We sell bagging lines to small feed and fertiliser mills, where the bags are still stacked by hand.
We want a rotating-column palletizing robot with a double bag fork to sell with them; three mills are waiting for the first units.

1. 60 a year, at a works cost of at most €17,000 without the control cabinet. There is no money for dies or patterns before the first units have run a season.
2. Carry two 30 kg bags end to end, each up to 600 × 360 × 140 mm, or one 60 kg bag of that width and height, on either place or across both.
3. 600 bags an hour, lifted in pairs.
4. Pick from two infeeds. Their pick-up centres lie 1,700 mm ahead of the turning axis and 350 mm to either side. Each has two roller tables, one behind the other, 680 mm between centres. Roller tops are 485 mm over the floor, at 112 mm pitch; the 40 mm gaps are open below and at the sides.
5. Fill two 1,200 × 1,200 mm pallets, centred 1,300 mm to the left and right, with decks 380 mm over the floor. Stacks rise 1,600 mm above the deck. Release each bag within 5 mm of its place, at most 250 mm up.
6. Turn through at least 280°; other mills put their pallets further round.
7. Base within 2.1 × 2.7 m, and at most 390 mm high under the tables. Nothing above 4.3 m. At most 1,600 kg.
8. Supply: 400 V three-phase, 6.8 kW; air at 0.6 MPa.
9. Dusty air, two shifts. Loss of power or air must drop neither arm nor bag. Category 1 stop to IEC 60204-1.
10. A mill's fitter must be able to change a cable or a lift part on site.
11. Our shop cuts, folds, welds, turns, mills and paints. Suppliers nearby cast, forge, mould, extrude, print, cut gears and heat-treat.

The designer's answer:

**What the arm has to carry, and where**

The outermost bag row on a pallet puts the wrist at 1,720 mm from the turning axis, and the infeeds put it at √(1,700² + 350²) = 1,736 mm. The inner row needs 880 mm. I give the wrist 600 to 1,800 mm.

I estimate the gripper at 62 kg, so the wrist carries 122 kg. The trolley adds 13 kg, and boom with carriage 174 kg. The worst case is a 60 kg bag in the outer fork at full reach, 340 mm beyond the wrist. With the boom's mass taken at 1.1 m, the moment is (135 × 1.8 + 60 × 0.34 + 174 × 1.1) × 9.81 ≈ 4.5 kN m. The turning inertia is about 780 kg m².

**A fixed boom with a trolley**

A boom that slides through its carriage would swing a tail behind the column and accelerate its own mass on every reach. I fix the boom, with its tip about 2.2 m from the axis, and move a trolley along it. The boom is two 60 × 120 × 4 tubes. Their second moment is about 5.1 × 10⁶ mm⁴, so a 60 kg bag bends them 589 × 1,514³ / (3EI) ≈ 0.6 mm.

The column is a 320 mm box with a 15 mm front under the rails and 6 mm sides and back. The full moment stresses it by about 5 MPa, and by about 9 beside the service hatch in its back, so stiffness and rail seats set the plate.

**Standing on a mill floor**

The pedestal could be bolted straight to the floor, but its foot reaches only 420 mm from the axis. A welded H-shaped frame, 1,900 × 2,415 mm, spreads the load over twelve anchor holes. The loaded robot's centre of mass lies about 0.3 m off the axis, against 0.95 m to the frame's nearest edge. The beams are 350 mm high and pass under the infeed tables; the pallets stand between the end beams.

At 60 a year and with no patterns allowed, a cast pedestal or column loses. Frame, pedestal, column and boom are laser-cut S235 plate and sawn stock, welded, and machined at their seats.

**Turning, with the cables through the middle**

A king post would need two bored housings and would fill the centre. A bought four-point ball ring, 740 mm across, takes the moment and leaves room for the cables. They hang in a 1.1 m loop that twists ±160°, which is 145° a metre.

A 2.3 kW motor drives through 25:1 and an 18-tooth pinion on 108 ring teeth, 150:1 in all. It gives 7.3 × 150 × 0.9 = 985 N m continuously and 2,200 N m at the peak. That reaches 90°/s in about 0.56 s. At the peak the pinion pushes 2,200 / 0.27 / cos 20° = 8.7 kN on the reducer's bearings, which are rated for 9.2 kN.

A full-speed overrun carries ½ × 780 × 1.57² ≈ 960 J; each elastomer buffer takes 1,100 J. If the drive still pushes at its peak, 2,200 × 0.036 / 0.3 ≈ 260 J more makes 1,220: missed, until the buffers are larger or an end switch takes the torque off first.

The column is too tall to face under its turntable without a horizontal borer. I mill the turntable as a loose plate, weld it on, set the column plumb on three screws, and cast 1.5 mm of steel-filled resin against the ring. That keeps a costly machining step out of the price.

**Lifting on chain**

A 32 mm ball screw with 32 mm lead would have to turn at 1,500 rpm for 800 mm/s. Over 2.2 m its critical speed is only about 870 rpm. Roller chain has no such limit, costs less and tolerates dust.

The loaded boom weighs 3,030 N, almost all of the motor's rated 3,100 N. A 124 kg counterweight inside the column cuts the standing load to about 1,800 N. The drive is 3 kW through a 25:1 worm gearbox: 9.55 × 25 × 0.85 / 0.064 ≈ 3,170 N. The gearbox sees 198 N m of its 250, and 332 of its 500 at the peak. The chains pull 4.2 kN at rest on output bearings rated for 8.1 kN.

There are two separate 12B-1 chains, each breaking at 29 kN, over nine times the loaded boom. Disc springs share the load between them, and a slack chain trips a switch. Four size 35 blocks, 280 mm apart in height, carry about 6.6 kN each at rest. Bellows cover rails and chains above the carriage; below it the rails lie open, and the blocks rely on their seals.

**Reach and wrist on the same motor**

A 32 mm AT10 belt moves the trolley on two size 25 rails. The 0.75 kW motor and 10:1 reducer give 630 N, and 1,400 N at the peak; ten teeth in mesh carry 2,050 N. The reducer's bearings take 5.5 kN against 3.9 kN of belt pull.

The wrist uses the same motor on a 105:1 cycloidal reducer, for 165 N m rated and 250 N m peak. The loaded gripper has about 19 kg m², so 180°/s in 0.3 s needs about 200 N m. One full fork tilts the wrist by 60 × 9.81 × 0.34 = 200 N m, and braking the trolley at its peak force adds about 510; the output bearings take 882.

Hose and signal cable make three slack turns round the spindle in a printed nylon drum. It has 3 mm walls and side openings, and printing makes it without a mould.

**A fork that reaches between rollers**

Each bag gets a tray with two swinging combs of six 14 mm tines at 112 mm pitch. At the lowest lift the tine tops pass 38 mm under the roller tops. One wide fork would drop both bags together; with a valve for each tray, the bags can be placed singly.

Electric drives on four combs would add weight and cable at the wrist, so air cylinders swing them. A 40 mm cylinder shuts its comb with 633 N on a 108 mm lever. Half a 60 kg bag at the tine tips asks 294 × 0.124 = 36 N m. An emergency stop may ask about 117 N m, an estimate. The cylinder's end lock holds 860 × 0.108 = 93 N m, and air at 0.45 MPa adds 51. With a check valve at the tray's valve, a split cylinder hose would leave only the 93. So each cylinder has its own pilot-operated check valve, with a vent button, in its shutting port, and keeps all 144.

**Building and servicing it**

Frame and pedestal come first, then the ring, the column and its resin seat. Stop dog, slew drive, counterweight, carriage, lift drive and boom follow. The gripper is built on the bench and hung from six M8 screws. Ducts are screwed over the laid cables, and the bellows come last.

For lift work the carriage rests on its buffer or on a bar through the column, and the counterweight on a second bar. Both bars hang on the column. A hatch reaches the counterweight's anchors. Clamps, sleeve, ducts and cable chains open along their length, so leads are changed with their plugs on.

**Check against the brief**

1. Volume: met in method, with no dies or patterns. Cost: not costed; parts' prices and shop hours have to be added up against the €17,000 before release; welded plate, the resin seat, chain lift and shared small motor serve it.
2. Load and bag size: met by calculation; the hold in an emergency stop is to be tested. There are 392 mm between the upright tines, 680 mm between tray centres and 160 mm under the cylinder ears as they swing, so a 140 mm bag is picked with the tines at most 20 mm under the roller tops.
3. Rate: to be tested. A pair has 12 s, and lift, turn and reach can overlap.
4. Infeeds: met, 1,736 mm of 1,800.
5. Pallets: reach and height met. The stack ends at 1,980 mm, and the raised tines clear 2,350. Bags fall about 190 mm, of 250 allowed, when released over their neighbours. Accuracy is to be tested: slew play is 0.9 mm at full reach.
6. Turn: met, 320°.
7. Size: met, 1,900 × 2,415 mm, beams 350 mm, top about 3,845 mm. Mass: not yet shown; I estimate 1,370 to 1,500 kg of the 1,600, and the parts' weights have to be added up.
8. Supply: 400 V and 0.6 MPa are met. The motors' rated outputs alone add up to 6.8 kW; the draw with losses and controls is to be tested. At that output it must exceed the supply, so the controller caps the four drives' joint draw at 6.5 kW, which leaves 300 W for the controls and may cost cycle time.
9. Dust: seals and bellows are provided, life to be tested. Power loss: all four axes have spring brakes; the lift's 16 N m holds the standing 1,800 × 0.064 / 25 ≈ 4.6 N m, and the slew runs on about 30°. Catching the boom if the lift's shaft or worm gear breaks: missed, until the carriage has its own brake. Air loss: check valves at the cylinders and end locks hold the bags. The category 1 stop's 0.5 s slew ramp asks 780 × 1.57 / 0.5 ≈ 2,450 N m, over the drive's peak, so it must be set to at least 0.56 s; the stop is then to be tested with the cabinet.
10. Service: met by the bars, hatches and opening cable guides.
11. Making: the column's rail seats are too long for the mill and have to be ground, which neither the shop nor the suppliers named do: open, until a grinder is found and priced. The other machining suits them.

Besides the slew buffers and the grinding, there are three weak spots, and all stay open. There is no fall catch beyond the second chain and the brake, and both chains run over one shaft and one worm gear. The carriage needs a spring-applied brake on its rails, which holds the full 3,030 N and closes when the drive is off or the boom, measured at the carriage, runs too fast; its stopping force, its price and its room between the guide blocks, where the boom's leads turn in, have to be worked out. The model below doesn't have this brake yet, and must not be released without it. The wrist has no end buffers, and needs a stop just past its ±180°. At short reach only the controller keeps the gripper off column and pedestal; switches that cut the torque there have to be worked out. Both must be in the model before release.

design.py (build123d, millimetres) builds the pieces and their assembly, and ends with product, the parts list, where each made piece names the folder of its shop programs. Its other words: bodies: what moves as one, the first standing still; joins: how the copies of a body hold; joints: a tree, each at 0 in the pose drawn; loops: pins that close a linkage; couples: gears, screws, belts and cables; cables: drawn only; order: each copy with the way it comes from, and how far; show: about six seconds of the product at work; slings: cloth or cord fast to two bodies; carries: the load of its use; yearly: how many are made in a year; spec: the ratings, loads, sizes and flows of such a product; drives: what moves each axis; tools: tool points with their payload; unit: two parts of one bought reducer or screw. Part 1 of 5:

FILE: design.py
"""Rotating-column palletizing robot with a double bag fork: slew, lift, reach and wrist."""

import functools
import math
import re
from collections import namedtuple

from build123d import *


UP, DOWN, PX, NX, PY, NY = (0, 0, 1), (0, 0, -1), (1, 0, 0), (-1, 0, 0), (0, 1, 0), (0, -1, 0)
SIDES = (-1, 1)
ON_FLOOR = (Align.CENTER, Align.CENTER, Align.MIN)


def ring_of(d, count, first=0.0):
    """Points evenly spaced on a bolt circle."""
    turns = [math.radians(first + 360 * k / count) for k in range(count)]
    return [(d / 2 * math.cos(a), d / 2 * math.sin(a)) for a in turns]


def grid(xs, ys):
    return [(x, y) for x in xs for y in ys]


def pair(half, middle=0.0):
    return (middle - half, middle + half)


# ---------------------------------------------------------------- sizes

PITCH = {3: 0.5, 4: 0.7, 5: 0.8, 6: 1.0, 8: 1.25, 10: 1.5, 12: 1.75, 16: 2.0}
CLEAR = {3: 3.4, 4: 4.5, 5: 5.5, 6: 6.6, 8: 9, 10: 11, 12: 13.5, 16: 17.5}
FIT, SLIP, RUN, LEAD_IN = 0.02, 0.07, 0.05, 1  # off a ground shaft in its hub; off a turned one; a side in a running fit; chamfer
PRESS = 0.03  # a hole is reamed so much under the m6 dowel that is pressed into it
PLATE_BREAK, SHEET_BREAK, CORNER_R = 0.5, 0.3, 2  # cut edges that a hand meets are ground back at 45 degrees, and free corners are cut round

SLEW_POSE, SLEW_MIDDLE, SLEW_TRAVEL = 8, 90, 320
BOOM_Z, BOOM_LOWEST, LIFT_TRAVEL = 1562, 880, 1920
REACH_POSE, REACH_MIN, REACH_MAX = 1370, 600, 1800
STROKE = 75  # of the cylinders, which swing each comb 44 degrees open

BEAM_H, FLANGE_T, WEB_T = 350, 10, 6
END_L, END_W, END_Y = 1900, 175, 1120  # the far end beam and the right-hand ends
SIDE_W, SIDE_X = 200, 315
SIDE_L, WEB_H = 2 * END_Y - END_W, BEAM_H - 2 * FLANGE_T
ANCHOR_D, END_ANCHORS, SIDE_ANCHORS = 18, grid(pair(800) + pair(450), (50,)), grid((55,), pair(700))
SPARE_D, END_SPARES, SIDE_SPARES = 12, grid(pair(840), (36,)), grid((15,), pair(455)) + grid((-20,), pair(840))  # open holes in the top flanges
PANEL_W, PANEL_H, PANEL_T, PANEL_Z = 330, 170, 10, 220
INLET_AT, LARGE_HOLE_D = (235, 75 - BEAM_H / 2), 84  # the supply's way into the frame
CONNECTOR_X, CONNECTOR_HOLES, CONNECTOR_OUT = (-100, 0), grid(pair(21), pair(55)), 70
REGULATOR_X, REGULATOR_HOLES, PRESSURE_SWITCH, EARTH_AT = 100, grid(pair(27), (30,)), 42, (-150, -60)

# Pedestal
FOOT_W, FOOT_T, FOOT_OPENING = 840, 15, 640
PEDESTAL_W, WALL_T, WALL_H, WALL_HOLE, WALL_HOLE_Z = 732, 8, 285, 60, 150
TOP_W, TOP_T, TOP_OPENING, TOP_HOLES = 744, 20, 510, grid(pair(330), pair(330))
WALL_Z = BEAM_H + FOOT_T
TOP_Z = WALL_Z + WALL_H + TOP_T
FOOT_BOLTS = grid(pair(275), pair(395)) + grid(pair(395), pair(290))
RIB_W, RIB_H, RIB_OFF = 90, 200, 250
POST_W, POST_H, POST_R, POST_ANGLE = 25, 110, 414, 131
POST_AT = ring_of(2 * POST_R, 1, POST_ANGLE)[0]

Buffer, Lug = namedtuple("Buffer", "d h thread stud"), namedtuple("Lug", "t w h hole thread")
SLEW_BUFFER, LIFT_BUFFER, REACH_BUFFER = Buffer(85, 70, 12, 13), Buffer(57, 51, 12, 14), Buffer(43, 38, 8, 12)
TOP_LUG, OUTER_LUG, JACK_LUG = Lug(50, 28, 55, 33, LIFT_BUFFER.thread), Lug(30, 50, 70, 47.5, REACH_BUFFER.thread), Lug(20, 30, 45, 32, 6)
STOP_R, STOP_Z, STOP_ANGLE, STOP_T, STOP_L, STOP_H = 300, 595, 16, 32, 90, 100
DOG_R, DOG_T, DOG_H, DOG_POST_X, DOG_POST_T, DOG_POST_W = 345, 30, 90, -185, 50, 120
DOG_BOLT_Y, DOG_BOLT_Z, DOG_DOWEL_D = pair(40), pair(24), 12
LOW_STOP_AT, TOP_STOP_Y, TOP_STOP_Z = (-264, 60), -59, 3345
STRUT_W, STRIKER_W, STRIKER_H, STRIKER_T, STRIKER_HOLES, REACH_OVERRUN = 35, 80, 40, 8, grid(pair(30), (0,)), 5

# Slewing ring and its drive
RING_D, RACE_D, RING_SEAT_D, RING_SEAT_DEPTH = 740, 644, 560, 1
RING_SEAT = (RING_SEAT_D - 4, RACE_D + 0.4)
RING_Z, INNER_TOP, OUTER_Z, TABLE_Z, TABLE_T = TOP_Z - RING_SEAT_DEPTH, 740, 682, 760, 20
TABLE_SPIGOT_D, TABLE_SEAT = RACE_D - 0.2, 4.5
BED_T, LEVEL_SCREWS = 1.5, ring_of(700, 3)
NIPPLE_ANGLE, RING_PORTS, RING_PORT_D = 48, ((187, 705), (206, 741), (276, 745)), 8  # small holes in the outer ring: angle and height
INNER_BOLTS, OUTER_BOLTS = ring_of(594, 24, 7.5), ring_of(700, 24, 7.5)
MODULE, RING_TEETH, PINION_TEETH, BACKLASH, PINION_W = 5, 108, 18, 0.1, 55
PINION_X = MODULE * (RING_TEETH - PINION_TEETH) / 2
DRIVE_OPENING, SLEW_FLANGE_T, SLEW_FLANGE_BOLTS = 136, 12, grid(pair(55), pair(105))
CAM_T, CAM_OUT, CAM_ANGLES, CAM_SPAN = 8, 8, (210, 285), 22
CENTRE_HOLE, ACCESS_D, ACCESS_HOLES = 110, 30, [INNER_BOLTS[4], INNER_BOLTS[7]]  # the inner ring's bolts are tightened through them
GRIP_W, GRIP_L, GRIP_T, GRIP_HOLES, GRIP_SCREWS, GRIP_CAP, GRIP_GAP = 130, 70, 24, grid(pair(50), (-55,)), pair(37), 36, 1
SLEEVE_D, SLEEVE_T, LOOP_R, LOOP_LOW = 51, 1.5, 140, 75  # the cables' hanging loop
BUNDLE = {"slew power": (13, 13, 10), "slew encoder": (13, 0, 7), "lift power": (13, -13, 10), "lift encoder": (0, -13, 7), "reach": (0, 13, 10), "wrist": (-13, 13, 10),
          "signals": (0, 0, 7), "air": (-13, 0, 8), "lift switch": (-10, -13, 4), "boom switches": (-17, -10, 4)}  # place in the bundle and diameter
WASHER_D, WASHER_T = 48, 6
KEY_W, KEY_H, KEYWAY_DEPTH, HUB_KEYWAY, SPROCKET_KEY, LONG_KEY = 10, 8, 5, 3.3, 50, 80  # DIN 6885 A

# Column; x points away from the boom
COLUMN_Z, COLUMN_H, COLUMN_W = TABLE_Z + TABLE_T, 2780, 320
FRONT_X, FRONT_T, SKIN_T = -200, 15, 6
BACK_X, INSIDE_X, INSIDE_Y = FRONT_X + COLUMN_W, FRONT_X + FRONT_T, COLUMN_W / 2 - SKIN_T
HEEL = [(262, 0), (262, 75), (190, 172), (BACK_X, 176)]
HEEL_HOLE, CABLE_HOLE, CABLE_HOLE_D = (172, 68), (-4, 50), 66
GUSSET_W, GUSSET_H = 90, 100
HEAD_T, CAP_T, CAP_W, CAP_X0, CAP_X1 = 10, 15, 410, -297, 133
CAP_Z = COLUMN_Z + COLUMN_H + HEAD_T
CAP_BOLTS = grid((-165, -32, 101), pair(185))
Rail = namedtuple("Rail", "w h length pitch screw sink_d sink block_w block_l block_h holes thread depth")
LIFT_RAIL = Rail(34, 29, 2720, 80, 8, 14, 12, 100, 112, 48, grid(pair(31), pair(41)), 10, 18)  # HGR35, HGW35
REACH_RAIL = Rail(23, 22, 1480, 60, 6, 11, 9, 48, 84, 40, grid(pair(17.5), pair(17.5)), 6, 8)  # HGR25, HGH25
LIFT_RAIL_Y, LIFT_RAIL_Z, SETTING_HOLE_Y = 125, 20, 73
LANE_W, LANE_DEPTH = 36, 0.5  # the rails' seats
DUCT_W, DUCT_H, DUCT_T, DUCT_HOLE, DUCT_PITCH, DUCT_SCREW_EVERY, PILLAR_TAP = 35, 25, 2, 8.5, 100, 4, 8
Duct = namedtuple("Duct", "x z length")
LOWER_DUCT, UPPER_DUCT, MOTOR_DUCT = Duct(-12, 880, 1390), Duct(-12, 2375, 1140), Duct(42, 880, 2635)
SWITCH_L, SWITCH_W, SWITCH_HOLES = 40, 18, grid((-33,), pair(5.5))
LIMIT_X, LIMIT_Z, TIE_X, TIE_Z = -202, 3200, -125, 3450
LEAD_PLUG_AT, LEAD_PLUG_L, LEAD_PLUG_SLOPE, WALL_TIE_AT = (-82, 3510), 45, 40, (226, 504)
LEDGE_L, LEDGE_W, LEDGE_FINGER_L, LEDGE_FINGER_W = 45, 46, 35, 9
FLAG_W, FLAG_H = 22, 35
HATCH_Z, HATCH_W, HATCH_H, HATCH_LAP, HATCH_T, HATCH_SCREWS = 2600, 220, 300, 30, 2, grid(pair(125), (-165, 0, 165))
FOOT_HATCH_Z, FOOT_HATCH_W, FOOT_HATCH_H, FOOT_HATCH_SCREWS = 155, 150, 200, grid(pair(90), (-115, 0, 115))
# For work on the lift, the carriage is lowered onto its buffer, or onto the long bar at 1,560 or 1,760 mm. The drive runs on, lifts the counterweight 25 mm and sets it
# on the short bar at 2,840, 2,100 or 1,900 mm: the chains are now slack by a pitch. At the last of these the counterweight's anchors stand at the hatch.
SERVICE_D, SERVICE_HOLES = 26, grid((0,), [z - COLUMN_Z for z in (1560, 1760, 1900, 2100, 2840)])
SERVICE_BARS, RACK_Z, RACK_L, RACK_W, RACK_HOLES = (400, 340), (1650, 1400), 100, 50, grid(pair(25), (26,))

# Lift drive
GEARBOX_X, GEARBOX_Y, GEARBOX_L, GEARBOX_W, GEARBOX_H = -193, 98, 206, 130, 238  # NMRV 090
GEARBOX_AXIS, WORM_OFFSET, WORM_FACE, WORM_D, WORM_L, WHEEL_HUB = 103, 90, 135, 40, 225, 140
GEARBOX_FEET, GEARBOX_FOOT = grid(pair(70), pair(50)), 12
SPROCKET_Z = CAP_Z + CAP_T + GEARBOX_AXIS
CHAIN_PITCH, SPROCKET_TEETH, ROLLER_SEAT, SPROCKET_D, TOOTH_W, TOOTH_RELIEF = 19.05, 21, 6.1, 136, 11.1, 2.5  # ISO 606 12B-1
STRAND_Y = pair(17)  # two separate chains; either bears the loaded boom nine times over
FLANK_ANGLE, SPROCKET_HUB_D, SPROCKET_L, SHAFT_D, COLLAR_D = 30, 70, 60, 35, 45
PITCH_R = CHAIN_PITCH / 2 / math.sin(math.pi / SPROCKET_TEETH)
STRAND_X = pair(round(PITCH_R), GEARBOX_X)
SPROCKET_Y = STRAND_Y[1] + TOOTH_W / 2
COLLAR_L = GEARBOX_Y - WHEEL_HUB / 2 - SPROCKET_Y
CAP_DOWEL_D, CAP_DOWELS = 8, [(-100, -185), (35, 185)]
GEARBOX_PINS = grid(pair(80, GEARBOX_X), (GEARBOX_Y + (GEARBOX_W + CAP_DOWEL_D) / 2,))  # the gearbox is set against them, which lines the sprocket up with the anchors
SHAFT_ENDS = (1 - SPROCKET_L, COLLAR_L + WHEEL_HUB - 1)
SHAFT_KEYS = ((SHAFT_ENDS[0] / 2, SPROCKET_KEY), (COLLAR_L + WHEEL_HUB / 2, LONG_KEY))
END_TAP = 26
WEIGHT_W, WEIGHT_H, WEIGHT_T, WEIGHT_Z = 270, 584, 100, 2140
GUIDE_W, GUIDE_H, GUIDE_L, SHOE_T, SHOE_Y, SHOE_PLAY, SHOE_HOLES = 20, 15, 2740, 20, 105, 0.8, pair(22)
KEEPER_L, KEEPER_W, KEEPER_T = 70, 30, 3
Anchor = namedtuple("Anchor", "stud shoulder")  # the thread's length below and above the face that it is set in
ANCHOR_THREAD, ANCHOR_EYE, WEIGHT_ANCHOR, YOKE_ANCHOR, SPRING_STACK = 12, 22, Anchor(22, 33), Anchor(65, 8), 7.5
CHAIN_PIN, CHAIN_INNER_W, CHAIN_PLATE_H, CHAIN_PLATE_T = 5.75, 15.6, 16, 1.8  # ISO 606 12B-1
YOKE_X, YOKE_W, YOKE_T, YOKE_SCREWS, YOKE_SINK_D, YOKE_SINK = (-272, -204), 190, 30, grid((STRAND_X[0],), pair(62)), 20, 13
YOKE_POST_W, YOKE_POST_H = 25, 55
SLACK_L, SLACK_W, SLACK_H, SLACK_HOLES = (-9, 19), 18, 10, grid((15,), pair(4.5))  # the slack-chain switches
BELLOWS_W, BELLOWS_X0, BELLOWS_X1, PLEAT, PLEATS, BELLOWS_T = 384, -300, -208, 24, 41, 1.5
FRAME_W, FRAME_BAR, FRAME_T, TOP_FRAME_T, FRAME_HOLES = 372, 22, 3, 6, grid((STRAND_X[0],), pair(176))
TAB_W, TAB_H, TAB_SCREW = 20, 22, 13

# Carriage and boom; u runs across the plates toward the ducts, v up from their middle
CARRIAGE_W, CARRIAGE_H, CARRIAGE_T, CARRIAGE_Z = 380, 400, 24, BOOM_Z + 158
CARRIAGE_X = FRONT_X + LANE_DEPTH - LIFT_RAIL.block_h
LIFT_BLOCKS = grid(pair(LIFT_RAIL_Y), pair(140))
BLOCK_SCREWS, BLOCK_SINK_D, BLOCK_SINK = [(u + b, v + a) for u, v in LIFT_BLOCKS for a, b in LIFT_RAIL.holes], 18, 15
ROOT_BOLTS = [(s * u, v) for u, v in ((125, 140), (92, 50), (150, -12), (95, -65), (40, -160)) for s in SIDES]
ROOT_DOWELS, DOWEL_D = grid(pair(100), (-10,)), 10
DOWEL_SLOT_L, DOWEL_SLOT_W, DOWEL_LEAD_IN = 13, DOWEL_D + 2 * FIT, 0.5  # the second dowel's seat in the boom's root
WINDOW_AT, WINDOW_W, WINDOW_H, LEAD_HOLE_AT, LEAD_HOLE_D, ROOT_BOX_V = (143, 45), 40, 64, (0, 160), 20, 110  # the leads' ways into the boom
PLUG_X, PLUG_Y, PLUG_PLATE_H, BULKHEAD_THREAD, BULKHEAD_PITCH, BULKHEAD_OUT = -415, (-104, -74, -44), 44, 20, 1.5, 40
ROOT_T, COVER_T, COVER_R, COVER_W, COVER_H = 14, 1.5, 2, 380, 353
ROOT_X = CARRIAGE_X - CARRIAGE_T
BOOM_W = COVER_W - 2 * COVER_T
TUBE_W, TUBE_H, TUBE_T, TUBE_L, TUBE_Z = 60, 120, 4, 1910, BOOM_Z + 63
TUBE_Y, TUBE_TOP, TUBE_X = (BOOM_W - TUBE_W) / 2, TUBE_Z + TUBE_H / 2, ROOT_X - ROOT_T - TUBE_L
NOSE_T, NOSE_H, END_CAP_H, NOSE_RISE, NOSE_SLOPE = 8, 160, 128, 183, 55
TIP_X = TUBE_X - NOSE_T - COVER_T
COVER_L, NOSE_RUN = ROOT_X - TIP_X, (COVER_H - NOSE_RISE) / math.tan(math.radians(NOSE_SLOPE))
FOLD_X, FOLD_RELIEF, SEAM_GAP, COVER_LIP = round(NOSE_RUN) + 6, 2, 0.5, 20
FLAP_SCREWS, END_CAP_SCREWS = grid((-165, 0, 165), (143,)), grid(pair(165), (18, 110))
COVER_SCREW_V, STRAP_SCREW_V, SIDE_SCREW_X, SIDE_SCREW_DROP = (-130, 20, 165), pair(17, 94), -1870, 33
DOOR_X, DOOR_Z, DOOR_L, DOOR_H, DOOR_LAP = -1915, 1785, 330, 160, 18
DOOR_SCREWS, CLINCH_HOLE = grid((0, *pair((DOOR_L + DOOR_LAP) / 2)), pair((DOOR_H + DOOR_LAP) / 2)), 5.4
PLATE_L, PLATE_H, PLATE_T, PLATE_X, PLATE_HOLES = 216, 118, 1, -2080, grid(pair(95), pair(44))
BRACE_L, BRACE_H, KNEE_L, KNEE_H, BRACE_Y = 200, 100, 100, 45, 177
PAD_W, PAD_H, PAD_SHOULDER, PAD_Y, PAD_X = 30, 15, 5, 152, -1940
SHELF_W, SHELF_T, SHELF_L, SHELF_X, SHELF_Z = 54, 3, 1420, -1900, 1578
BRIDGE_L, BRIDGE_W, BRIDGE_T, BRIDGE_X = 210, 340, 15, -2050
STRAP_T, STRAP_R, STRAP_H, STRAP_TAIL, STRAP_Y, STRAP_X0, STRAP_X1, PACKER_T, PACKER_L = 6, 14, 62, 128, -276.5, -300, -247, 6, 67
PACKER_SCREWS, STRAP_TIES = grid((-45,), pair(7) + pair(21)), (-160, -100)
STRAP_Z = CARRIAGE_Z + sum(STRAP_SCREW_V) / 2
GUARD_X, GUARD_W, GUARD_H, GUARD_T, GUARD_HOLES = -66, 50, 142, 2, grid(pair(14), (-22,))

# Cable chains
Chain = namedtuple("Chain", "w h first second")
LINK, CHAIN_R, CHAIN_T, BRACKET_L, BRACKET_WEB, BRACKET_HOLES = 49, 62.5, 1.5, 50, 6, pair(12)
COLUMN_CHAIN, COLUMN_CHAIN_AT = Chain(55, 30, 20 * LINK, 9 * LINK), (-87.5, -223.5, 1312)  # it still hangs slack with the lower buffer pressed home; the centre of its bend
BOOM_CHAIN, BOOM_CHAIN_AT = Chain(40, 25, 6 * LINK, 10 * LINK), (-1669, -100, SHELF_Z + 81)
MOUNT_T, MOUNT_H, MOUNT_FOOT, MOUNT_HOLES = 4, 55, 50, grid((-145,), pair(15))

# Reach drive
BELT_PITCH, PULLEY_TEETH, BELT_W, BELT_BACK, BELT_TOOTH, PULLEY_R, PULLEY_HALF = 10, 20, 32, 2, 2.5, 30.9, 18  # AT10: its ten teeth in mesh carry 2,050 N
PULLEY_X, BELT_Y, BELT_SPAN, SLEEVE_HALF = -385, 97, 1675, 19.5
BRACKET_Y, BRACKET_T, BRACKET_X0, BRACKET_Z0, BRACKET_Z1, BRACKET_SCREW_D = 62, 12, -470, 1730, 1860, 6.4
IDLER_T, IDLER_W, IDLER_FOOT, IDLER_SLOTS, JACK_X = 10, 100, 95, grid(pair(28), (-72,)), -1985
TROLLEY_L, TROLLEY_W, TROLLEY_T = 200, 352, 15
TROLLEY_Z = TUBE_TOP + PAD_H + REACH_RAIL.block_h
REACH_BLOCKS = grid(pair(55), pair(PAD_Y))
TROLLEY_SCREWS = [(x + a, y + b) for x, y in REACH_BLOCKS for a, b in REACH_RAIL.holes]
TROLLEY_WINDOW, TROLLEY_WINDOW_W = (38, -97), 50
CLAMP_L, CLAMP_W, CLAMP_T, CLAMP_BASE_H, CLAMP_HOLES = 90, 60, 12, 20, grid(pair(30), pair(23))
CLAMP_CHANNEL, CLAMP_GAP, CLAMP_GROOVE, CLAMP_GROOVE_DEPTH = BELT_W + 1, BELT_BACK - 0.2, 7.5, 4.6
CLAMP_GROOVES = [(k - 3.5) * BELT_PITCH for k in range(8)]
REACH_FLAG_X, REACH_FLAG_W, REACH_FLAG_T, REACH_FLAG_Y, REACH_FLAG_SCREWS = (64, 134), 14, 3, 51, (76, 92)
REACH_SWITCH_X, REACH_SWITCH_Z = -460, TROLLEY_Z + TROLLEY_T + REACH_FLAG_T + 2.5
BELT_Z = TROLLEY_Z + TROLLEY_T + CLAMP_BASE_H + BELT_BACK + PULLEY_R

# Servo motors and reducers; their insides
Motor = namedtuple("Motor", "frame length flange pilot pilot_l pcd screw shaft shaft_l key plugs")
SLEW_MOTOR = Motor(130, 240, 12, 110, 5, 145, 8, 22, 55, 6, ((-18, 150, 26), (18, 216, 20)))
LIFT_MOTOR = Motor(130, 250, 12, 110, 5, 145, 8, 22, 55, 6, ((-18, 110, 26), (-18, 226, 20)))
REACH_MOTOR = WRIST_MOTOR = Motor(80, 150, 8, 70, 3, 90, 5, 19, 35, 6, ((0, 72, 18),))
Reducer = namedtuple("Reducer", "motor d length square pilot pilot_l pcd screw collar collar_l shaft shaft_l key ratio")
SLEW_REDUCER = Reducer(SLEW_MOTOR, 115, 145, 130, 110, 30, 145, 10, 45, 47, 32, 100, 10, 25)
REACH_REDUCER = Reducer(REACH_MOTOR, 80, 92, 90, 80, 10, 100, 6, 35, 17, 22, 67, 6, 10)  # the belt pulls 2.7 kN at rest and 3.9 kN at the peak, 35 mm from its flange
WORM_RATIO, CYCLO_RATIO = 25, 105
CYCLO_D, CYCLO_H, CYCLO_BOLTS, CYCLO_INPUT_D, CYCLO_INPUT_L, CYCLO_BORE = 145, 65, ring_of(131, 8, 22.5), 33, 52, 45

# Wrist
SPINDLE_Z, SPINDLE_D, SPINDLE_FLANGE_D, SPINDLE_FLANGE_T, SPINDLE_BOLTS, SPIGOT_L = TROLLEY_Z - 66, 56, 100, 12, ring_of(80, 8, 22.5), 3
TOOL_Z, TOOL_D, TOOL_T, TOOL_LAND_D, TOOL_H, TOOL_SPIGOT_D, TOOL_SPIGOT_L = BOOM_Z - 32, 150, 12, 100, 20, 63, 4
TOOL_BOLTS, TOOL_DOWEL, TOOL_DOWEL_D = ring_of(125, 6, 30), (62.5, 0), 8
HUB_BORE, HUB_BOLTS, HUB_DOWEL, HUB_DOWEL_D, HUB_DOWEL_DEPTH = 24, ring_of(40, 6, 30), (20, 0), 6, 12
SPINDLE_END = TOOL_Z + TOOL_H - SPINDLE_Z
DRUM_D, DRUM_H, DRUM_WALL, DRUM_FLOOR, DRUM_FEET, DRUM_FOOT_D, DRUM_FOOT_GRIP = 128, 70, 3, 4, ring_of(74, 3, 30), 12, 8
WAY_R, WAY_D, WAY_ANGLES = 62, 16, (60, 120)  # the hose's and the signal cable's ways through the tool flange
DRUM_WAY_R, DRUM_WAY_SPAN, DRUM_WAY_H, DRUM_WAY_CORNER = 46, (-30, 10), 12, 5  # the drum's openings over them: inner radius, degrees from the way, height, corner
LEAD_WAYS = [ring_of(2 * WAY_R, 1, a)[0] for a in WAY_ANGLES]
LEAD_POST_AT, LEAD_POST_L, LEAD_POST_W, LEAD_POST_H, LEAD_POST_SCREWS = (62, -62), 25, 20, 110, (6.5, 18.5)
LEAD_Z, LEAD_CAP_L, LEAD_CAP_H, LEAD_CAP_T, LEAD_CAP_SCREWS, LEAD_NOTCH = 1650, 14, 40, 12, pair(14), (6.8, 16)

# Gripper; x runs across the bags, y along them
CHANNEL_W, CHANNEL_H, CHANNEL_T, CHANNEL_L, CHANNEL_Z = 130, 65, 6, 790, TOOL_Z - 82
BOSS_D, BOSS_FLANGE_D, BOSS_FLANGE_T, BOSS_BOLTS = 100, 160, 16, ring_of(82, 6, 30)
BOSS_H = TOOL_Z - CHANNEL_Z - CHANNEL_T
BACKING_L, BACKING_T, BACKING_BOLTS = 380, 10, grid(pair(49), pair(172))
CHANNEL_SPARES, CHANNEL_SPARE_D = grid((12 - CHANNEL_L / 2,), (18, 35)), 5
TRAY_L, TRAY_W, TRAY_H, TRAY_T, TRAY_Y = 524, 270, 46, 5, 340
TRAY_BOLTS = grid(pair(42), (-38, 100))  # y points toward the wrist; the inner pair stands near the tray's flange
HOSE_HOLE, CHANNEL_WAYS, KEY_HOLE = 50, grid((0,), pair(TRAY_Y)), 56
PIVOT_X, PIVOT_D, PIVOT_L, BLOCK_Y = 200, 20, 230, 85
BLOCK_AXIS, BLOCK_FOOT, BLOCK_HOLES, SET_SCREW_Y = 33.3, 14, pair(47.5), 16  # UCP204
PIVOT_Z = CHANNEL_Z - TRAY_T - BLOCK_AXIS
COMB_T, HANGER_W, HANGER_TOP, HANGER_LOW, COMB_BOLTS = 8, 120, 10, -70, grid(pair(42), (-57,))
COMB_X = PIVOT_X + PIVOT_D / 2 - COMB_T
NECK_W, NECK_TOP, BAR_L, BAR_TOP, BAR_LOW, EYE_V, EYE_W, EYE_H = 206, -43, 546, -182, -220, -126, 110, 104
TINES, TINE_PITCH, TINE_D, TINE_DROP, TINE_REACH, TINE_R, TINE_TIP, TINE_LAP = 6, 112, 14, 68, 127, 28, 2, 28
TINE_Y, BAR_SPARES, BAR_SPARE_D = [(k - (TINES - 1) / 2) * TINE_PITCH for k in range(TINES)], grid(pair(2 * TINE_PITCH), (-196,)), 6
RAM_Y, RAM_TAIL, RAM_PIN, PIN_D, EAR_T, FORK_W = 84, (-100, PIVOT_Z - 20), (175, PIVOT_Z - 105), 10, 12, 24
EAR_FOOT, EAR_TOE = 90, 4  # the ear's foot below its pin
RAM_L = math.dist(RAM_TAIL, RAM_PIN)
RAM_BORE, RAM_D, RAM_ROD, BARREL_Z, RAM_PORTS, RAM_PORT_OUT = 40, 47, 16, (50, 175), (34, 189), 36
CHECK_D, CHECK_OUT, PILOT_AT, PILOT_HALF = 18, 50, (-30, -8), 8  # the check valve in the shutting port, and its pilot hose beside the barrel
RAM_FOOT_HOLES = pair(15)
EYE_SENSOR_AT, EYE_SENSOR_H, EYE_SENSOR_HOLES, EYE_WIRE_Z = (-167, 0), 28, grid(pair(12), (0,)), 18
VALVE_AT, VALVE_L, VALVE_H, VALVE_HOLES = (18, 150), 117, 34, grid((0,), pair(20))
BOX_AT, BOX_L, BOX_H, BOX_HOLES, BOX_SOCKETS, BOX_SOCKET_H = (-24, 150), 110, 24, grid((0,), pair(46)), (-28, 0, 28), 8


# ---------------------------------------------------------------- features that pieces share

def at(x=0.0, y=0.0, z=0.0, up=UP, along=None):
    """The place whose z axis is up and whose x axis is along."""
    return Location(Plane((x, y, z), x_dir=along or (PY if abs(up[0]) > 0.9 else PX), z_dir=up))


def holes(d, points):
    with Locations(*points):
        Circle(d / 2, mode=Mode.SUBTRACT)


def outline(*points, mode=Mode.ADD):
    """A polygon through these corners, whichever way round they run."""
    area = sum(a[0] * b[1] - b[0] * a[1] for a, b in zip(points, points[1:] + points[:1]))
    Polygon(*(points if area > 0 else points[::-1]), align=None, mode=mode)


def span(x0, x1, y0, y1, radius=0.0, mode=Mode.ADD):
    """A rectangle between these edges."""
    with Locations(((x0 + x1) / 2, (y0 + y1) / 2)):
        if radius:
            RectangleRounded(abs(x1 - x0), abs(y1 - y0), radius, mode=mode)
        else:
            Rectangle(abs(x1 - x0), abs(y1 - y0), mode=mode)


def block(x0, x1, y0, y1, z0, z1, mode=Mode.ADD):
    with Locations(((x0 + x1) / 2, (y0 + y1) / 2, (z0 + z1) / 2)):
        Box(abs(x1 - x0), abs(y1 - y0), abs(z1 - z0), mode=mode)


def disc(d, z0, z1, mode=Mode.ADD):
    with Locations((0, 0, (z0 + z1) / 2)):
        Cylinder(d / 2, abs(z1 - z0), mode=mode)


def half_section(points):
    """A turned piece's section, from (radius, z) corners."""
    with BuildSketch(Plane.XZ) as section:
        outline(*points)
    return section.sketch


def strip(points, t, r, plane=Plane.XY):
    """The section of sheet that is bent along this middle line, with inner radius r."""
    with BuildSketch(plane) as section:
        with BuildLine():
            FilletPolyline(*points, radius=r + t / 2)
        trace(line_width=t)
    return section.sketch


def border(plate, *sides):
    """The outline of a flat piece's faces that look to these sides."""
    faces = [max((face for face in plate.faces() if face.normal_at().dot(Vector(side)) > 0.999), key=lambda face: face.outer_wire().length) for side in sides]
    return ShapeList(edge for face in faces for edge in face.outer_wire().edges())


def openings(plate, d):
    """The edges of a flat piece's openings of diameter d and more, on both its faces."""
    return ShapeList(edge for face in plate.faces().filter_by(Plane.XY) for wire in face.inner_wires() if wire.length > 3 * d for edge in wire.edges())


def break_edges(edges, size):
    """A size of 0 leaves the piece as it is cut."""
    if size:
        chamfer(edges, size)


def tap_drill(d):
    return {8: 6.8, 12: 10.2}.get(d, d - PITCH[d])


def drill_depth(d, depth):
    return depth + 3 * PITCH[d]


@functools.cache
def blind_tap(d, depth):
    core, drilled = tap_drill(d) / 2, drill_depth(d, depth)
    with BuildPart() as hole:
        revolve(half_section([(0, 0), (d / 2, 0), (d / 2, -depth), (core, -depth), (core, -drilled), (0, -drilled - 0.6 * core)]), Axis.Z)
    return hole.part


def blind_hole(d, depth):
    with BuildPart() as hole:
        revolve(half_section([(0, 0), (d / 2, 0), (d / 2, -depth), (0, -depth - 0.3 * d)]), Axis.Z)
    return hole.part


def tapped(d, depth, places):
    """Blind tapped holes, each going down the z axis of its place."""
    hole = blind_tap(d, depth)
    with Locations(*places):
        add(hole, mode=Mode.SUBTRACT)


def bored(d, depth, places):
    with Locations(*places):
        Cylinder(d / 2, depth, align=(Align.CENTER, Align.CENTER, Align.MAX), mode=Mode.SUBTRACT)


def hub_keyway(bore, w, z0, z1):
    block(0, bore / 2 + HUB_KEYWAY, -w / 2, w / 2, z0, z1, Mode.SUBTRACT)


def key_seat(z, length):
    """The room of a round-ended key in a 35 mm shaft, on its +x side."""
    with BuildSketch(Plane((SHAFT_D / 2 - KEYWAY_DEPTH, 0, z), x_dir=UP, z_dir=PX)) as seat:
        SlotOverall(length, KEY_W)
    return seat.sketch


def gear_teeth(teeth, root_r, tip_r, thick, first=0.0):
    """An involute outline, 20 degrees; a tooth is thick at the pitch circle, and one stands at the angle first."""
    pitch_r = MODULE * teeth / 2
    base_r = pitch_r * math.cos(math.radians(20))
    involute = lambda r: math.sqrt(max((r / base_r) ** 2 - 1, 0)) - math.acos(min(base_r / r, 1))
    half = lambda r: thick / 2 / pitch_r + involute(pitch_r) - involute(r)
    point = lambda r, a: Vector(r * math.cos(a), r * math.sin(a))
    start, step, edges = max(root_r, base_r), 2 * math.pi / teeth, []
    radii = [start + (tip_r - start) * f for f in (0, 0.1, 0.3, 0.6, 1)]
    for a in (math.radians(first) + k * step for k in range(teeth)):
        for side in SIDES:
            edges.append(Edge.make_spline([point(r, a + side * half(r)) for r in radii]))
            if root_r < start:
                edges.append(Edge.make_line(point(root_r, a + side * half(start)), point(start, a + side * half(start))))
        edges.append(Edge.make_three_point_arc(*(point(tip_r, a + s * half(tip_r)) for s in (-1, 0, 1))))
        edges.append(Edge.make_three_point_arc(*(point(root_r, a + b) for b in (half(start), step / 2, step - half(start)))))
    face = Face(Wire(edges))
    return face if face.normal_at().Z > 0 else -face


def rail_holes(rail):
    count = math.ceil(rail.length / rail.pitch)
    return [(rail.length - (count - 1) * rail.pitch) / 2 + k * rail.pitch for k in range(count)]


def duct_holes(duct):
    count = int(duct.length // DUCT_PITCH)
    return [(duct.length - (count - 1) * DUCT_PITCH) / 2 + k * DUCT_PITCH for k in range(count)]


def duct_screws(duct):
    spots = duct_holes(duct)
    return spots[:-2:DUCT_SCREW_EVERY] + spots[-1:]


def flange_holes(unit):
    return ring_of(unit.pcd, 4, 45)


# ---------------------------------------------------------------- frame and pedestal

def flat_bar(length, width, t, d=0.0, points=()):
    with BuildPart() as plate:
        with BuildSketch():
            Rectangle(length, width)
            if points:
                holes(d, points)
        extrude(amount=t)
    return plate.part


def end_beam_plate(d, points, open_sides, edge_break):
    with BuildPart() as plate:
        with BuildSketch():
            RectangleRounded(END_L, END_W, CORNER_R)
            holes(d, points)
        extrude(amount=FLANGE_T)
        break_edges(border(plate, *open_sides), edge_break)
    return plate.part


def make_end_flange(edge_break=PLATE_BREAK):
    return end_beam_plate(SPARE_D, END_SPARES, (UP, DOWN), edge_break)


def make_end_sole(edge_break=PLATE_BREAK):
    return end_beam_plate(ANCHOR_D, END_ANCHORS, (UP,), edge_break)


def make_end_web(edge_break=PLATE_BREAK):
    with BuildPart() as web:
        with BuildSketch():
            Rectangle(END_L, WEB_H)
            holes(LARGE_HOLE_D, [INLET_AT])
        extrude(amount=WEB_T)
        break_edges(web.edges().filter_by(Axis.Y), edge_break)
    return web.part


def make_side_flange(edge_break=PLATE_BREAK):
    with BuildPart() as flange:
        with BuildSketch():
            Rectangle(SIDE_W, SIDE_L)
            holes(CLEAR[16], [(x - SIDE_X, y) for x, y in FOOT_BOLTS if x > 0])
            holes(SPARE_D, SIDE_SPARES)
        extrude(amount=FLANGE_T)
        break_edges(flange.edges().filter_by(Axis.Y), edge_break)
    return flange.part


def make_side_sole(edge_break=PLATE_BREAK):
    with BuildPart() as sole:
        with BuildSketch():
            Rectangle(SIDE_W, SIDE_L)
            holes(ANCHOR_D, SIDE_ANCHORS)
        extrude(amount=FLANGE_T)
        break_edges(border(sole, UP).filter_by(Axis.Y), edge_break)
    return sole.part


def make_side_web():
    return flat_bar(2 * END_Y - WEB_T, WEB_H, WEB_T)


PANEL_TAPS = [(x + a, b) for x in CONNECTOR_X for a, b in CONNECTOR_HOLES] + [(REGULATOR_X + a, b) for a, b in REGULATOR_HOLES]


def make_connector_plate():
    with BuildPart() as plate:
        with BuildSketch():
            Rectangle(PANEL_W, PANEL_H)
            holes(5, PANEL_TAPS)
            holes(6, [EARTH_AT])
        extrude(amount=PANEL_T)
    return plate.part


def make_earth_lug():
    with BuildPart() as lug:
        disc(12, 0, 1)
        block(-3, 3, 0, 18, 0, 1)
        block(-3, 3, 9, 18, 0, 6)
        disc(6.4, 0, 1, Mode.SUBTRACT)
    return lug.part


FOOT_TAPS = [(x, y - 2 * LOOP_R) for x, y in GRIP_HOLES]


def make_pedestal_foot(edge_break=PLATE_BREAK):
    with BuildPart() as foot:
        with BuildSketch():
            RectangleRounded(FOOT_W, FOOT_W, 5)
            RectangleRounded(FOOT_OPENING, FOOT_OPENING, 40, mode=Mode.SUBTRACT)
            holes(CLEAR[16], FOOT_BOLTS)
            holes(6, FOOT_TAPS)  # for the cables' fixed clamp
        extrude(amount=FOOT_T)
        break_edges(border(foot, UP, DOWN), edge_break)
    return foot.part


def make_pedestal_wall(edge_break=PLATE_BREAK):
    """Each of the four laps the next at one corner."""
    with BuildPart() as wall:
        with BuildSketch():
            span(-PEDESTAL_W / 2, PEDESTAL_W / 2 - WALL_T, 0, WALL_H)
            holes(WALL_HOLE, [(0, WALL_HOLE_Z)])
        extrude(amount=WALL_T)
        break_edges(border(wall, UP).sort_by(Axis.X)[0], edge_break)
    return wall.part


def gusset(length, height, t, toe=8):
    """A triangle with its square corner at the origin and blunt tips."""
    with BuildPart() as plate:
        with BuildSketch():
            outline((0, 0), (length, 0), (length, toe), (toe, height), (0, height))
        extrude(amount=t)
    return plate.part


def make_pedestal_rib():
    return gusset(RIB_W, RIB_H, WALL_T)


def make_pedestal_top(edge_break=PLATE_BREAK):
    with BuildPart() as top:
        with BuildSketch():
            RectangleRounded(TOP_W, TOP_W, 4)
            holes(TOP_OPENING, [(0, 0)])  # the slew stop's dog and the cables hang through it
            holes(16, INNER_BOLTS)
            holes(CLEAR[8], TOP_HOLES + [POST_AT])
        extrude(amount=TOP_T)
        break_edges(border(top, UP, DOWN), edge_break)
        with BuildSketch(Plane.XY.offset(TOP_T)):  # seat and pilot of the slewing ring
            Circle(RING_SEAT[1] / 2)
            holes(RING_SEAT[0], [(0, 0)])
        extrude(amount=-RING_SEAT_DEPTH, mode=Mode.SUBTRACT)
    return top.part


def tapped_lug(size):
    with BuildPart() as lug:
        Box(size.t, size.w, size.h, align=ON_FLOOR)
        bored(size.thread, size.t, [at(size.t / 2, 0, size.hole, PX)])
    return lug.part


def make_stop_lug():
    return tapped_lug(OUTER_LUG)


def make_lift_stop():
    return tapped_lug(TOP_LUG)


def make_jack_lug():
    return tapped_lug(JACK_LUG)


def make_slew_stop():
    """A wedge between the pedestal's top and wall; its faces are square to the buffers at half their stroke."""
    flare = STOP_L / 2 * math.tan(math.radians(STOP_ANGLE))
    half = [(STOP_T / 2 - flare, -STOP_L / 2), (STOP_T / 2 + flare, STOP_L / 2)]
    with BuildPart() as stop:
        with BuildSketch():
            outline(*half, *((-x, y) for x, y in half[::-1]))
        extrude(amount=STOP_H / 2, both=True)
    return stop.part


DOG_TAP, DOG_Z = at(-STOP_R, DOG_T / 2, DOG_H / 2, PY), STOP_Z - DOG_H / 2
DOG_POST_H, DOG_FACE_X = TABLE_Z - DOG_Z, DOG_POST_X - DOG_POST_T / 2
DOG_SCREWS, DOG_DOWELS = ([at(DOG_FACE_X, y, DOG_H / 2 + z, PX) for y, z in grid(DOG_BOLT_Y, rows)] for rows in (DOG_BOLT_Z, (0,)))
POST_BACK = Pos(DOG_POST_T - DOG_POST_X)


def make_stop_dog():
    """Reaches out under the pedestal's top, with a buffer on either side; it is screwed to its post from below, once the column stands on the ring.
    A full-speed stop (55 kN) pulls on each outer screw with 25 kN, a quarter of its preload; two dowels take the shear."""
    root_x = DOG_FACE_X - DOG_T
    with BuildPart() as dog:
        with BuildSketch() as plan:
            span(root_x, DOG_FACE_X, *pair(DOG_POST_W / 2))
            span(-DOG_R, root_x, *pair(DOG_T / 2))
            fillet(plan.vertices().filter_by(lambda v: abs(v.X - root_x) < 1 and abs(v.Y) < DOG_T), DOG_T / 2)
        extrude(amount=DOG_H)
        bored(SLEW_BUFFER.thread, DOG_T, [DOG_TAP])
        bored(16, DOG_T, DOG_SCREWS)
        bored(DOG_DOWEL_D, DOG_T, DOG_DOWELS)
    return dog.part


def make_dog_post():
    """Fillet-welded all round under the column's front wall; it passes straight down through the ring."""
    with BuildPart() as post:
        Box(DOG_POST_T, DOG_POST_W, DOG_POST_H, align=ON_FLOOR)
        bored(CLEAR[16], DOG_POST_T, [POST_BACK * screw for screw in DOG_SCREWS])
        bored(DOG_DOWEL_D - PRESS, DOG_POST_T, [POST_BACK * dowel for dowel in DOG_DOWELS])
    return post.part


POST_TAPS = ((8, 18, [at(up=DOWN)]), (3, 9, [at(0, y, POST_H) for _, y in SWITCH_HOLES]))


def make_switch_post():
    with BuildPart() as post:
        Box(POST_W, POST_W, POST_H, align=ON_FLOOR)
        for row in POST_TAPS:
            tapped(*row)
    return post.part


def edge_grommet(hole, t):
    bore, seat, lip = hole / 2 - 2, hole / 2, hole / 2 + 3
    with BuildPart() as grommet:
        revolve(half_section([(bore, -2), (lip, -2), (lip, 0), (seat, 0), (seat, t), (lip, t), (lip, t + 2), (bore, t + 2)]), Axis.Z)
    return grommet.part


def make_grommet():
    return edge_grommet(WALL_HOLE, WALL_T)


def make_column_grommet():
    return edge_grommet(CABLE_HOLE_D, SKIN_T)


def make_large_grommet():
    return edge_grommet(LARGE_HOLE_D, SKIN_T)


def sleeve_grommet(hole, t):
    """Pushed in from outside, up to its one flange."""
    with BuildPart() as grommet:
        disc(hole + 0.2, 0, t)
        disc(hole + 4, t, t + 2)
        disc(hole - 4, 0, t + 2, Mode.SUBTRACT)
    return grommet.part


def make_wire_grommet():
    return sleeve_grommet(WIRE_HOLE_D, CHANNEL_T)


def make_lead_grommet():
    return sleeve_grommet(LEAD_HOLE_D, CARRIAGE_T + ROOT_T)


def make_window_grommet():
    """Lines the leads' way through the carriage and the boom's root."""
    t = CARRIAGE_T + ROOT_T
    with BuildPart() as grommet:
        for grow, z0, z1, mode in ((0.2, 0, t, Mode.ADD), (4, t, t + 2, Mode.ADD), (-4, 0, t + 2, Mode.SUBTRACT)):
            with BuildSketch(Plane.XY.offset(z0)):
                SlotOverall(WINDOW_H + grow, WINDOW_W + grow, rotation=90)
            extrude(amount=z1 - z0, mode=mode)
    return grommet.part


def make_grip_grommet():
    """Slit, so that it goes round a lead that has its plug on; it grips the lead in the tool flange."""
    with BuildPart() as grommet:
        disc(WAY_D + 0.2, 0, TOOL_T)
        disc(WAY_D + 1.5, TOOL_T, TOOL_T + 2)
        disc(7, 0, TOOL_T + 2, Mode.SUBTRACT)
    return grommet.part


def make_base_connector():
    """A surface housing with the robot's plug latched on; the cabinet's cable comes in by the gland below."""
    with BuildPart() as housing:
        with BuildSketch():
            RectangleRounded(58, 126, 6)
            holes(CLEAR[5], CONNECTOR_HOLES)
        extrude(amount=5)
        with BuildSketch():
            RectangleRounded(56, 94, 6)
        extrude(amount=CONNECTOR_OUT)
        block(-32, 32, -8, 8, 30, 60)
        with Locations(at(0, -40, 26, NY)):
            disc(28, 0, 32)
    return housing.part


def make_air_regulator():
    with BuildPart() as unit:
        with BuildSketch():
            span(-36, 36, 10, 50, 4)
            holes(CLEAR[5], REGULATOR_HOLES)
        extrude(amount=5)
        block(-20, 20, -10, 40, 0, 50)
        with Locations(at(0, 0, 28, PY)):
            disc(38, -75, 0)
            disc(30, 0, 70)
        disc(30, 50, CONNECTOR_OUT)
        block(-PRESSURE_SWITCH, -20, -12, 12, 8, 32)  # pressure switch
        block(20, 58, -18, 18, 0, 50)  # dump valve, and its knob for a padlock
        block(34, 44, -16, 16, 50, 66)
    return unit.part

def profile_damper(size):
    """A hollow elastomer barrel, which folds to half its height."""
    end = 0.36 * size.d
    with BuildPart() as buffer:
        with BuildSketch(Plane.XZ):
            with BuildLine():
                ThreePointArc((end, 0), (size.d / 2, size.h / 2), (end, size.h))
                Polyline((end, size.h), (end / 2, size.h), (end / 2, size.h / 4), (0, size.h / 4), (0, 0), (end, 0))
            make_face()
        revolve(axis=Axis.Z)
        disc(size.thread, -size.stud, 0)
    return buffer.part


def make_proximity_switch():
    with BuildPart() as switch:
        block(-SWITCH_L, 0, -SWITCH_W / 2, SWITCH_W / 2, 0, SWITCH_W)
        fillet(switch.edges().filter_by(Axis.X), 1)
        bored(CLEAR[3], SWITCH_W, [at(x, y, SWITCH_W) for x, y in SWITCH_HOLES])
    return switch.part


# ---------------------------------------------------------------- slewing ring and turntable

def race(play):
    r, z = RACE_D / 2 + play, (OUTER_Z + INNER_TOP) / 2 - RING_Z
    return [(r, z - 12 - play), (r + 10, z - 2 - play), (r + 10, z + 2 + play), (r, z + 12 + play)]


def make_inner_ring():
    h, pitch_r = INNER_TOP - RING_Z, MODULE * RING_TEETH / 2
    tips, under = pitch_r - 0.8 * MODULE, h - PINION_W + 5
    gaps = gear_teeth(RING_TEETH, tips, pitch_r + 1.25 * MODULE, math.pi * MODULE / 2, SLEW_POSE)
    with BuildPart() as ring:
        revolve(half_section([(RING_SEAT_D / 2, 0), (RACE_D / 2, 0), *race(0), (RACE_D / 2, h), (RING_SEAT_D / 2, h)]), Axis.Z)
        bored(CLEAR[16], h, [at(x, y, h) for x, y in INNER_BOLTS])
        extrude(Pos(0, 0, under) * Face(Wire.make_circle(RING_SEAT_D / 2 + 2), [gaps.outer_wire()]), h - under, dir=UP)
    return ring.part


OUTER_H = TABLE_Z + TABLE_SEAT - BED_T - RING_Z
OUTER_TAPS = [at(x, y, OUTER_H) for x, y in OUTER_BOLTS]


def make_outer_ring():
    low, high, bore, rim = OUTER_Z - RING_Z, OUTER_H, RACE_D / 2 + RUN, RING_D / 2
    with BuildPart() as ring:
        revolve(half_section([(bore, low), *race(RUN), (bore, high), (rim - 1, high), (rim, high - 1), (rim, low + 2), (rim - 2, low)]), Axis.Z)
        bored(16, 40, OUTER_TAPS)
        for x, y in ring_of(1, 4, NIPPLE_ANGLE):  # grease nipples, sunk
            with Locations(at(x * RING_D, y * RING_D, (low + high) / 2, (2 * x, 2 * y, 0), UP)):
                disc(18, -6, 1, Mode.SUBTRACT)
                disc(7, -6, 0)
        bored(RING_PORT_D, 6, [Rot(0, 0, angle) * at(rim, 0, z - RING_Z, PX) for angle, z in RING_PORTS])
    return ring.part


TABLE_TAPS, WEIGHT_STOP_AT = [(PINION_X + x, y) for x, y in SLEW_FLANGE_BOLTS], (STRAND_X[1], 0)


def make_turntable(edge_break=PLATE_BREAK):
    with BuildPart() as table:
        with BuildSketch():
            Circle(RING_D / 2)
            holes(CENTRE_HOLE, [(0, 0)])
            span(*pair(DRIVE_OPENING / 2, PINION_X), *pair(DRIVE_OPENING / 2), 12, Mode.SUBTRACT)
            holes(CLEAR[16], OUTER_BOLTS)
            holes(ACCESS_D, ACCESS_HOLES)
            holes(12, TABLE_TAPS)
            holes(6, GRIP_HOLES)
            holes(10, LEVEL_SCREWS)
            holes(LIFT_BUFFER.thread, [LOW_STOP_AT, WEIGHT_STOP_AT])
        extrude(amount=TABLE_T)
        with BuildSketch():  # recess and spigot for the slewing ring, milled on the loose plate
            Circle(RING_D / 2 + 1)
            holes(TABLE_SPIGOT_D, [(0, 0)])
        extrude(amount=TABLE_SEAT, mode=Mode.SUBTRACT)
        break_edges(border(table, UP), edge_break)
    return table.part


def make_ring_bedding():
    """The column is set plumb on three levelling screws, and the ring's seat is cast against the ring itself; the screws are eased before the bolts are tightened.
    The welded column would need a horizontal borer to face it"""
    with BuildPart() as bed:
        with BuildSketch():
            Circle(RING_D / 2)
            holes(TABLE_SPIGOT_D, [(0, 0)])
            holes(CLEAR[16], OUTER_BOLTS)
            holes(CLEAR[10], LEVEL_SCREWS)
        extrude(amount=BED_T)
    return bed.part


def make_access_plug():
    with BuildPart() as plug:
        disc(ACCESS_D + 6, 0, 2)
        disc(ACCESS_D + 0.3, -8, 0)
        disc(ACCESS_D - 5, -8, 0, Mode.SUBTRACT)
    return plug.part


GRIP_TAPS = (6, 16, [at(x, -GRIP_GAP / 2, GRIP_T / 2, PY) for x in GRIP_SCREWS])


def make_cable_clamp():
    """One at each end of the hanging loop, so that the cables twist there and not at their plugs. Its cap comes off, and they lift out sideways."""
    with BuildPart() as clamp:
        with BuildSketch():
            span(*pair(GRIP_W / 2), -GRIP_L, -GRIP_GAP / 2, 4)
            holes(SLEEVE_D, [(0, 0)])
            holes(CLEAR[6], GRIP_HOLES)
        extrude(amount=GRIP_T)
        bored(*GRIP_TAPS)
    return clamp.part


def make_clamp_cap():
    with BuildPart() as cap:
        with BuildSketch():
            span(*pair(GRIP_SCREWS[1] + 11), GRIP_GAP / 2, GRIP_CAP, 4)
            holes(SLEEVE_D, [(0, 0)])
        extrude(amount=GRIP_T)
        bored(CLEAR[6], GRIP_CAP, [at(x, GRIP_CAP, GRIP_T / 2, PY) for x in GRIP_SCREWS])
    return cap.part


def make_loop_sleeve():
    """Hangs down the slew axis into the frame, and turns up to the pedestal's foot, clear of all steel. Its 1.1 m take the slew's turn at 145 degrees a metre;
    the cables are rated for 180."""
    z = LOOP_LOW + LOOP_R
    with BuildPart() as sleeve:
        with BuildLine(Plane.YZ):
            Line((0, COLUMN_Z + GRIP_T), (0, z))
            ThreePointArc((0, z), (-LOOP_R, LOOP_LOW), (-2 * LOOP_R, z))
            Line((-2 * LOOP_R, z), (-2 * LOOP_R, BEAM_H + 2 * FOOT_T))
        with BuildSketch(Plane.XY.offset(COLUMN_Z + GRIP_T)):
            Circle(SLEEVE_D / 2)
            holes(SLEEVE_D - 2 * SLEEVE_T, [(0, 0)])
        sweep()
    return sleeve.part


def make_switch_cam():
    """A reference mark for the slew encoder: a sector under two of the ring's bolts, which passes the switch at 3 mm."""
    with BuildPart() as cam:
        with BuildSketch():
            Circle(RING_D / 2 + CAM_OUT)
            Circle(RING_D / 2 - 38, mode=Mode.SUBTRACT)
            outline((0, 0), *grid((RING_D,), pair(RING_D * math.tan(math.radians(CAM_SPAN / 2)))), mode=Mode.INTERSECT)
            holes(CLEAR[16], [OUTER_BOLTS[0], OUTER_BOLTS[-1]])
        extrude(amount=CAM_T)
    return cam.part


def make_slew_flange():
    """Slides in its slots to set the pinion's backlash."""
    with BuildPart() as flange:
        with BuildSketch():
            RectangleRounded(148, 250, 15)
            holes(SLEW_REDUCER.pilot, [(0, 0)])
            holes(CLEAR[10], flange_holes(SLEW_REDUCER))
            with Locations(*SLEW_FLANGE_BOLTS):
                SlotCenterToCenter(6, CLEAR[12], mode=Mode.SUBTRACT)
        extrude(amount=SLEW_FLANGE_T)
    return flange.part


PINION_D, KEYWAY_R = MODULE * (PINION_TEETH + 2), 0.6


def make_slew_pinion():
    bore = SLEW_REDUCER.shaft / 2
    teeth = gear_teeth(PINION_TEETH, PINION_D / 2 - 2.25 * MODULE, PINION_D / 2, math.pi * MODULE / 2 - BACKLASH)
    roots = teeth.vertices().filter_by(lambda v: Vector(v).length < PINION_D / 2 - 2.2 * MODULE)
    with BuildPart() as pinion:
        extrude(teeth.fillet_2d(MODULE / 2, roots), PINION_W, dir=UP)
        revolve(half_section([(0, 0), *bore_line(bore, 0, PINION_W), (0, PINION_W)]), Axis.Z, mode=Mode.SUBTRACT)
        with BuildSketch():
            span(0, bore + HUB_KEYWAY, *pair(SLEW_REDUCER.key / 2), KEYWAY_R)
        extrude(amount=PINION_W, mode=Mode.SUBTRACT)
    return pinion.part


def bore_line(r, z0, z1):
    """A bore from z0 up to z1, with a lead-in at each end."""
    return [(r + LEAD_IN, z0), (r, z0 + LEAD_IN), (r, z1 - LEAD_IN), (r + LEAD_IN, z1)]


def make_end_washer():
    with BuildPart() as washer:
        with BuildSketch():
            Circle(WASHER_D / 2)
            holes(CLEAR[12], [(0, 0)])
        extrude(amount=WASHER_T)
    return washer.part


def parallel_key(length):
    with BuildPart() as key:
        with BuildSketch():
            SlotOverall(length - FIT, KEY_W - FIT)
        extrude(amount=KEY_H)
    return key.part


# ---------------------------------------------------------------- bought motors and reducers
# A motor's flange face is z = 0, its shaft points to -z and its plugs to +x.

def rotor_section(m, play):
    shaft, drum = (m.shaft - FIT) / 2 + play, m.frame / 4 + play
    z0, z1 = 0.15 * m.length - play, 0.6 * m.length + play
    return [(0, -m.shaft_l), (shaft - 1, -m.shaft_l), (shaft, 1 - m.shaft_l), (shaft, z0), (drum, z0), (drum, z1), (shaft, z1), (shaft, 0.85 * m.length + play), (0, 0.85 * m.length + play)]


def plug_length(m):
    return 0.3 * m.frame


def servo_motor(m):
    head = 0.85 * m.screw + 1.5
    with BuildPart() as motor:
        with BuildSketch():
            RectangleRounded(m.frame, m.frame, m.frame / 16)
            holes(CLEAR[m.screw], flange_holes(m))
        extrude(amount=m.flange)
        with BuildSketch():  # stator and brake, scalloped for the screws
            RectangleRounded(m.frame - 1, m.frame - 1, m.frame / 16)
            with PolarLocations(m.pcd / 2 + 2 * head, 4, 45):
                SlotOverall(6 * head, 2 * head, mode=Mode.SUBTRACT)
        extrude(amount=0.8 * m.length)
        with BuildSketch():  # encoder cap
            RegularPolygon(0.44 * m.frame, 8, major_radius=False, rotation=22.5)
        extrude(amount=m.length)
        chamfer(motor.edges().group_by(Axis.Z)[-1], m.frame / 16)
        disc(m.pilot - 2 * FIT, -m.pilot_l, 0)
        for y, z, d in m.plugs:
            with Locations(at(0, y, z, PX)):
                disc(d, m.frame / 3, m.frame / 2 + 0.7 * plug_length(m))
                disc(0.7 * d, m.frame / 3, m.frame / 2 + plug_length(m))
        revolve(half_section(rotor_section(m, RUN)), Axis.Z, mode=Mode.SUBTRACT)
    return motor.part


def servo_rotor(m):
    with BuildPart() as rotor:
        revolve(half_section(rotor_section(m, 0)), Axis.Z)
        block(0, m.shaft / 2 + 2.5, *pair((m.key - FIT) / 2), 2 - m.shaft_l, -12)
    return rotor.part


def input_section(m, d, length, play):
    r, z = d / 2 + play, -m.shaft_l - 4
    top = 0 if play else -7
    return [(0, top), (r, top), (r, z + play), (r + 4, z + play), (r + 4, z - 8 - play), (r, z - 8 - play), (r, -length - 20 * play), (0, -length - 20 * play)]


def reducer_input(m, d, length):
    """The sun, worm or eccentric shaft with its hub, in the motor's coordinates."""
    with BuildPart() as hub:
        revolve(half_section(input_section(m, d, length, 0)), Axis.Z)
        disc(m.shaft, -m.shaft_l - 1, 0, Mode.SUBTRACT)
        hub_keyway(m.shaft, m.key, -m.shaft_l - 1, 0)
    return hub.part


def motor_seat(m, thick):
    """The square flange that a motor is screwed to, in the motor's coordinates."""
    with BuildPart() as seat:
        with BuildSketch():
            RectangleRounded(m.frame, m.frame, m.frame / 16)
            holes(m.screw, flange_holes(m))
        extrude(amount=-thick)
        disc(m.pilot, -m.pilot_l - 0.5, 0, Mode.SUBTRACT)
    return seat.part


@functools.cache
def input_room(m, d, length):
    with BuildPart() as room:
        revolve(half_section(input_section(m, d, length, RUN)), Axis.Z)
    return room.part


SEAT_T, CARRIER_TOP = 16, 35


def planetary_hub(g):
    return g.motor, g.motor.shaft + 14, g.length - CARRIER_TOP - 0.5


def carrier_section(g, play):
    collar, carrier = g.collar / 2 + play, g.d / 3 + play
    return [(0, -g.collar_l), (collar, -g.collar_l), (collar, 20 - play), (carrier, 20 - play), (carrier, CARRIER_TOP + play), (0, CARRIER_TOP + play)]


def planetary_case(g):
    """Its mounting face is z = 0; the output points to -z."""
    seat, room = motor_seat(g.motor, SEAT_T), input_room(*planetary_hub(g))
    with BuildPart() as case:
        disc(g.d, 0, g.length - SEAT_T)
        disc(g.pilot - 2 * FIT, -g.pilot_l, 0)
        if g.square:
            with BuildSketch():
                RectangleRounded(g.square, g.square, 8)
            extrude(amount=SEAT_T + 4)
        with Locations((0, 0, g.length)):
            add(seat)
            add(room, mode=Mode.SUBTRACT)
        bored(g.screw, SEAT_T, [at(x, y, 0, DOWN) for x, y in flange_holes(g)])
        revolve(half_section(carrier_section(g, RUN)), Axis.Z, mode=Mode.SUBTRACT)
    return case.part


def planetary_output(g, end_tap=False):
    with BuildPart() as output:
        revolve(half_section(carrier_section(g, 0)), Axis.Z)
        disc(g.shaft - FIT, -g.shaft_l, -g.collar_l)
        chamfer(output.edges().sort_by(Axis.Z)[0], LEAD_IN)
        block(0, g.shaft / 2 + 2.5, *pair((g.key - FIT) / 2), 4 - g.shaft_l, -g.collar_l - 4)
        if end_tap:
            bored(12, END_TAP, [at(0, 0, -g.shaft_l, DOWN)])
    return output.part


WORM_PLACE = at(WORM_FACE, 0, WORM_OFFSET, PX, NY)
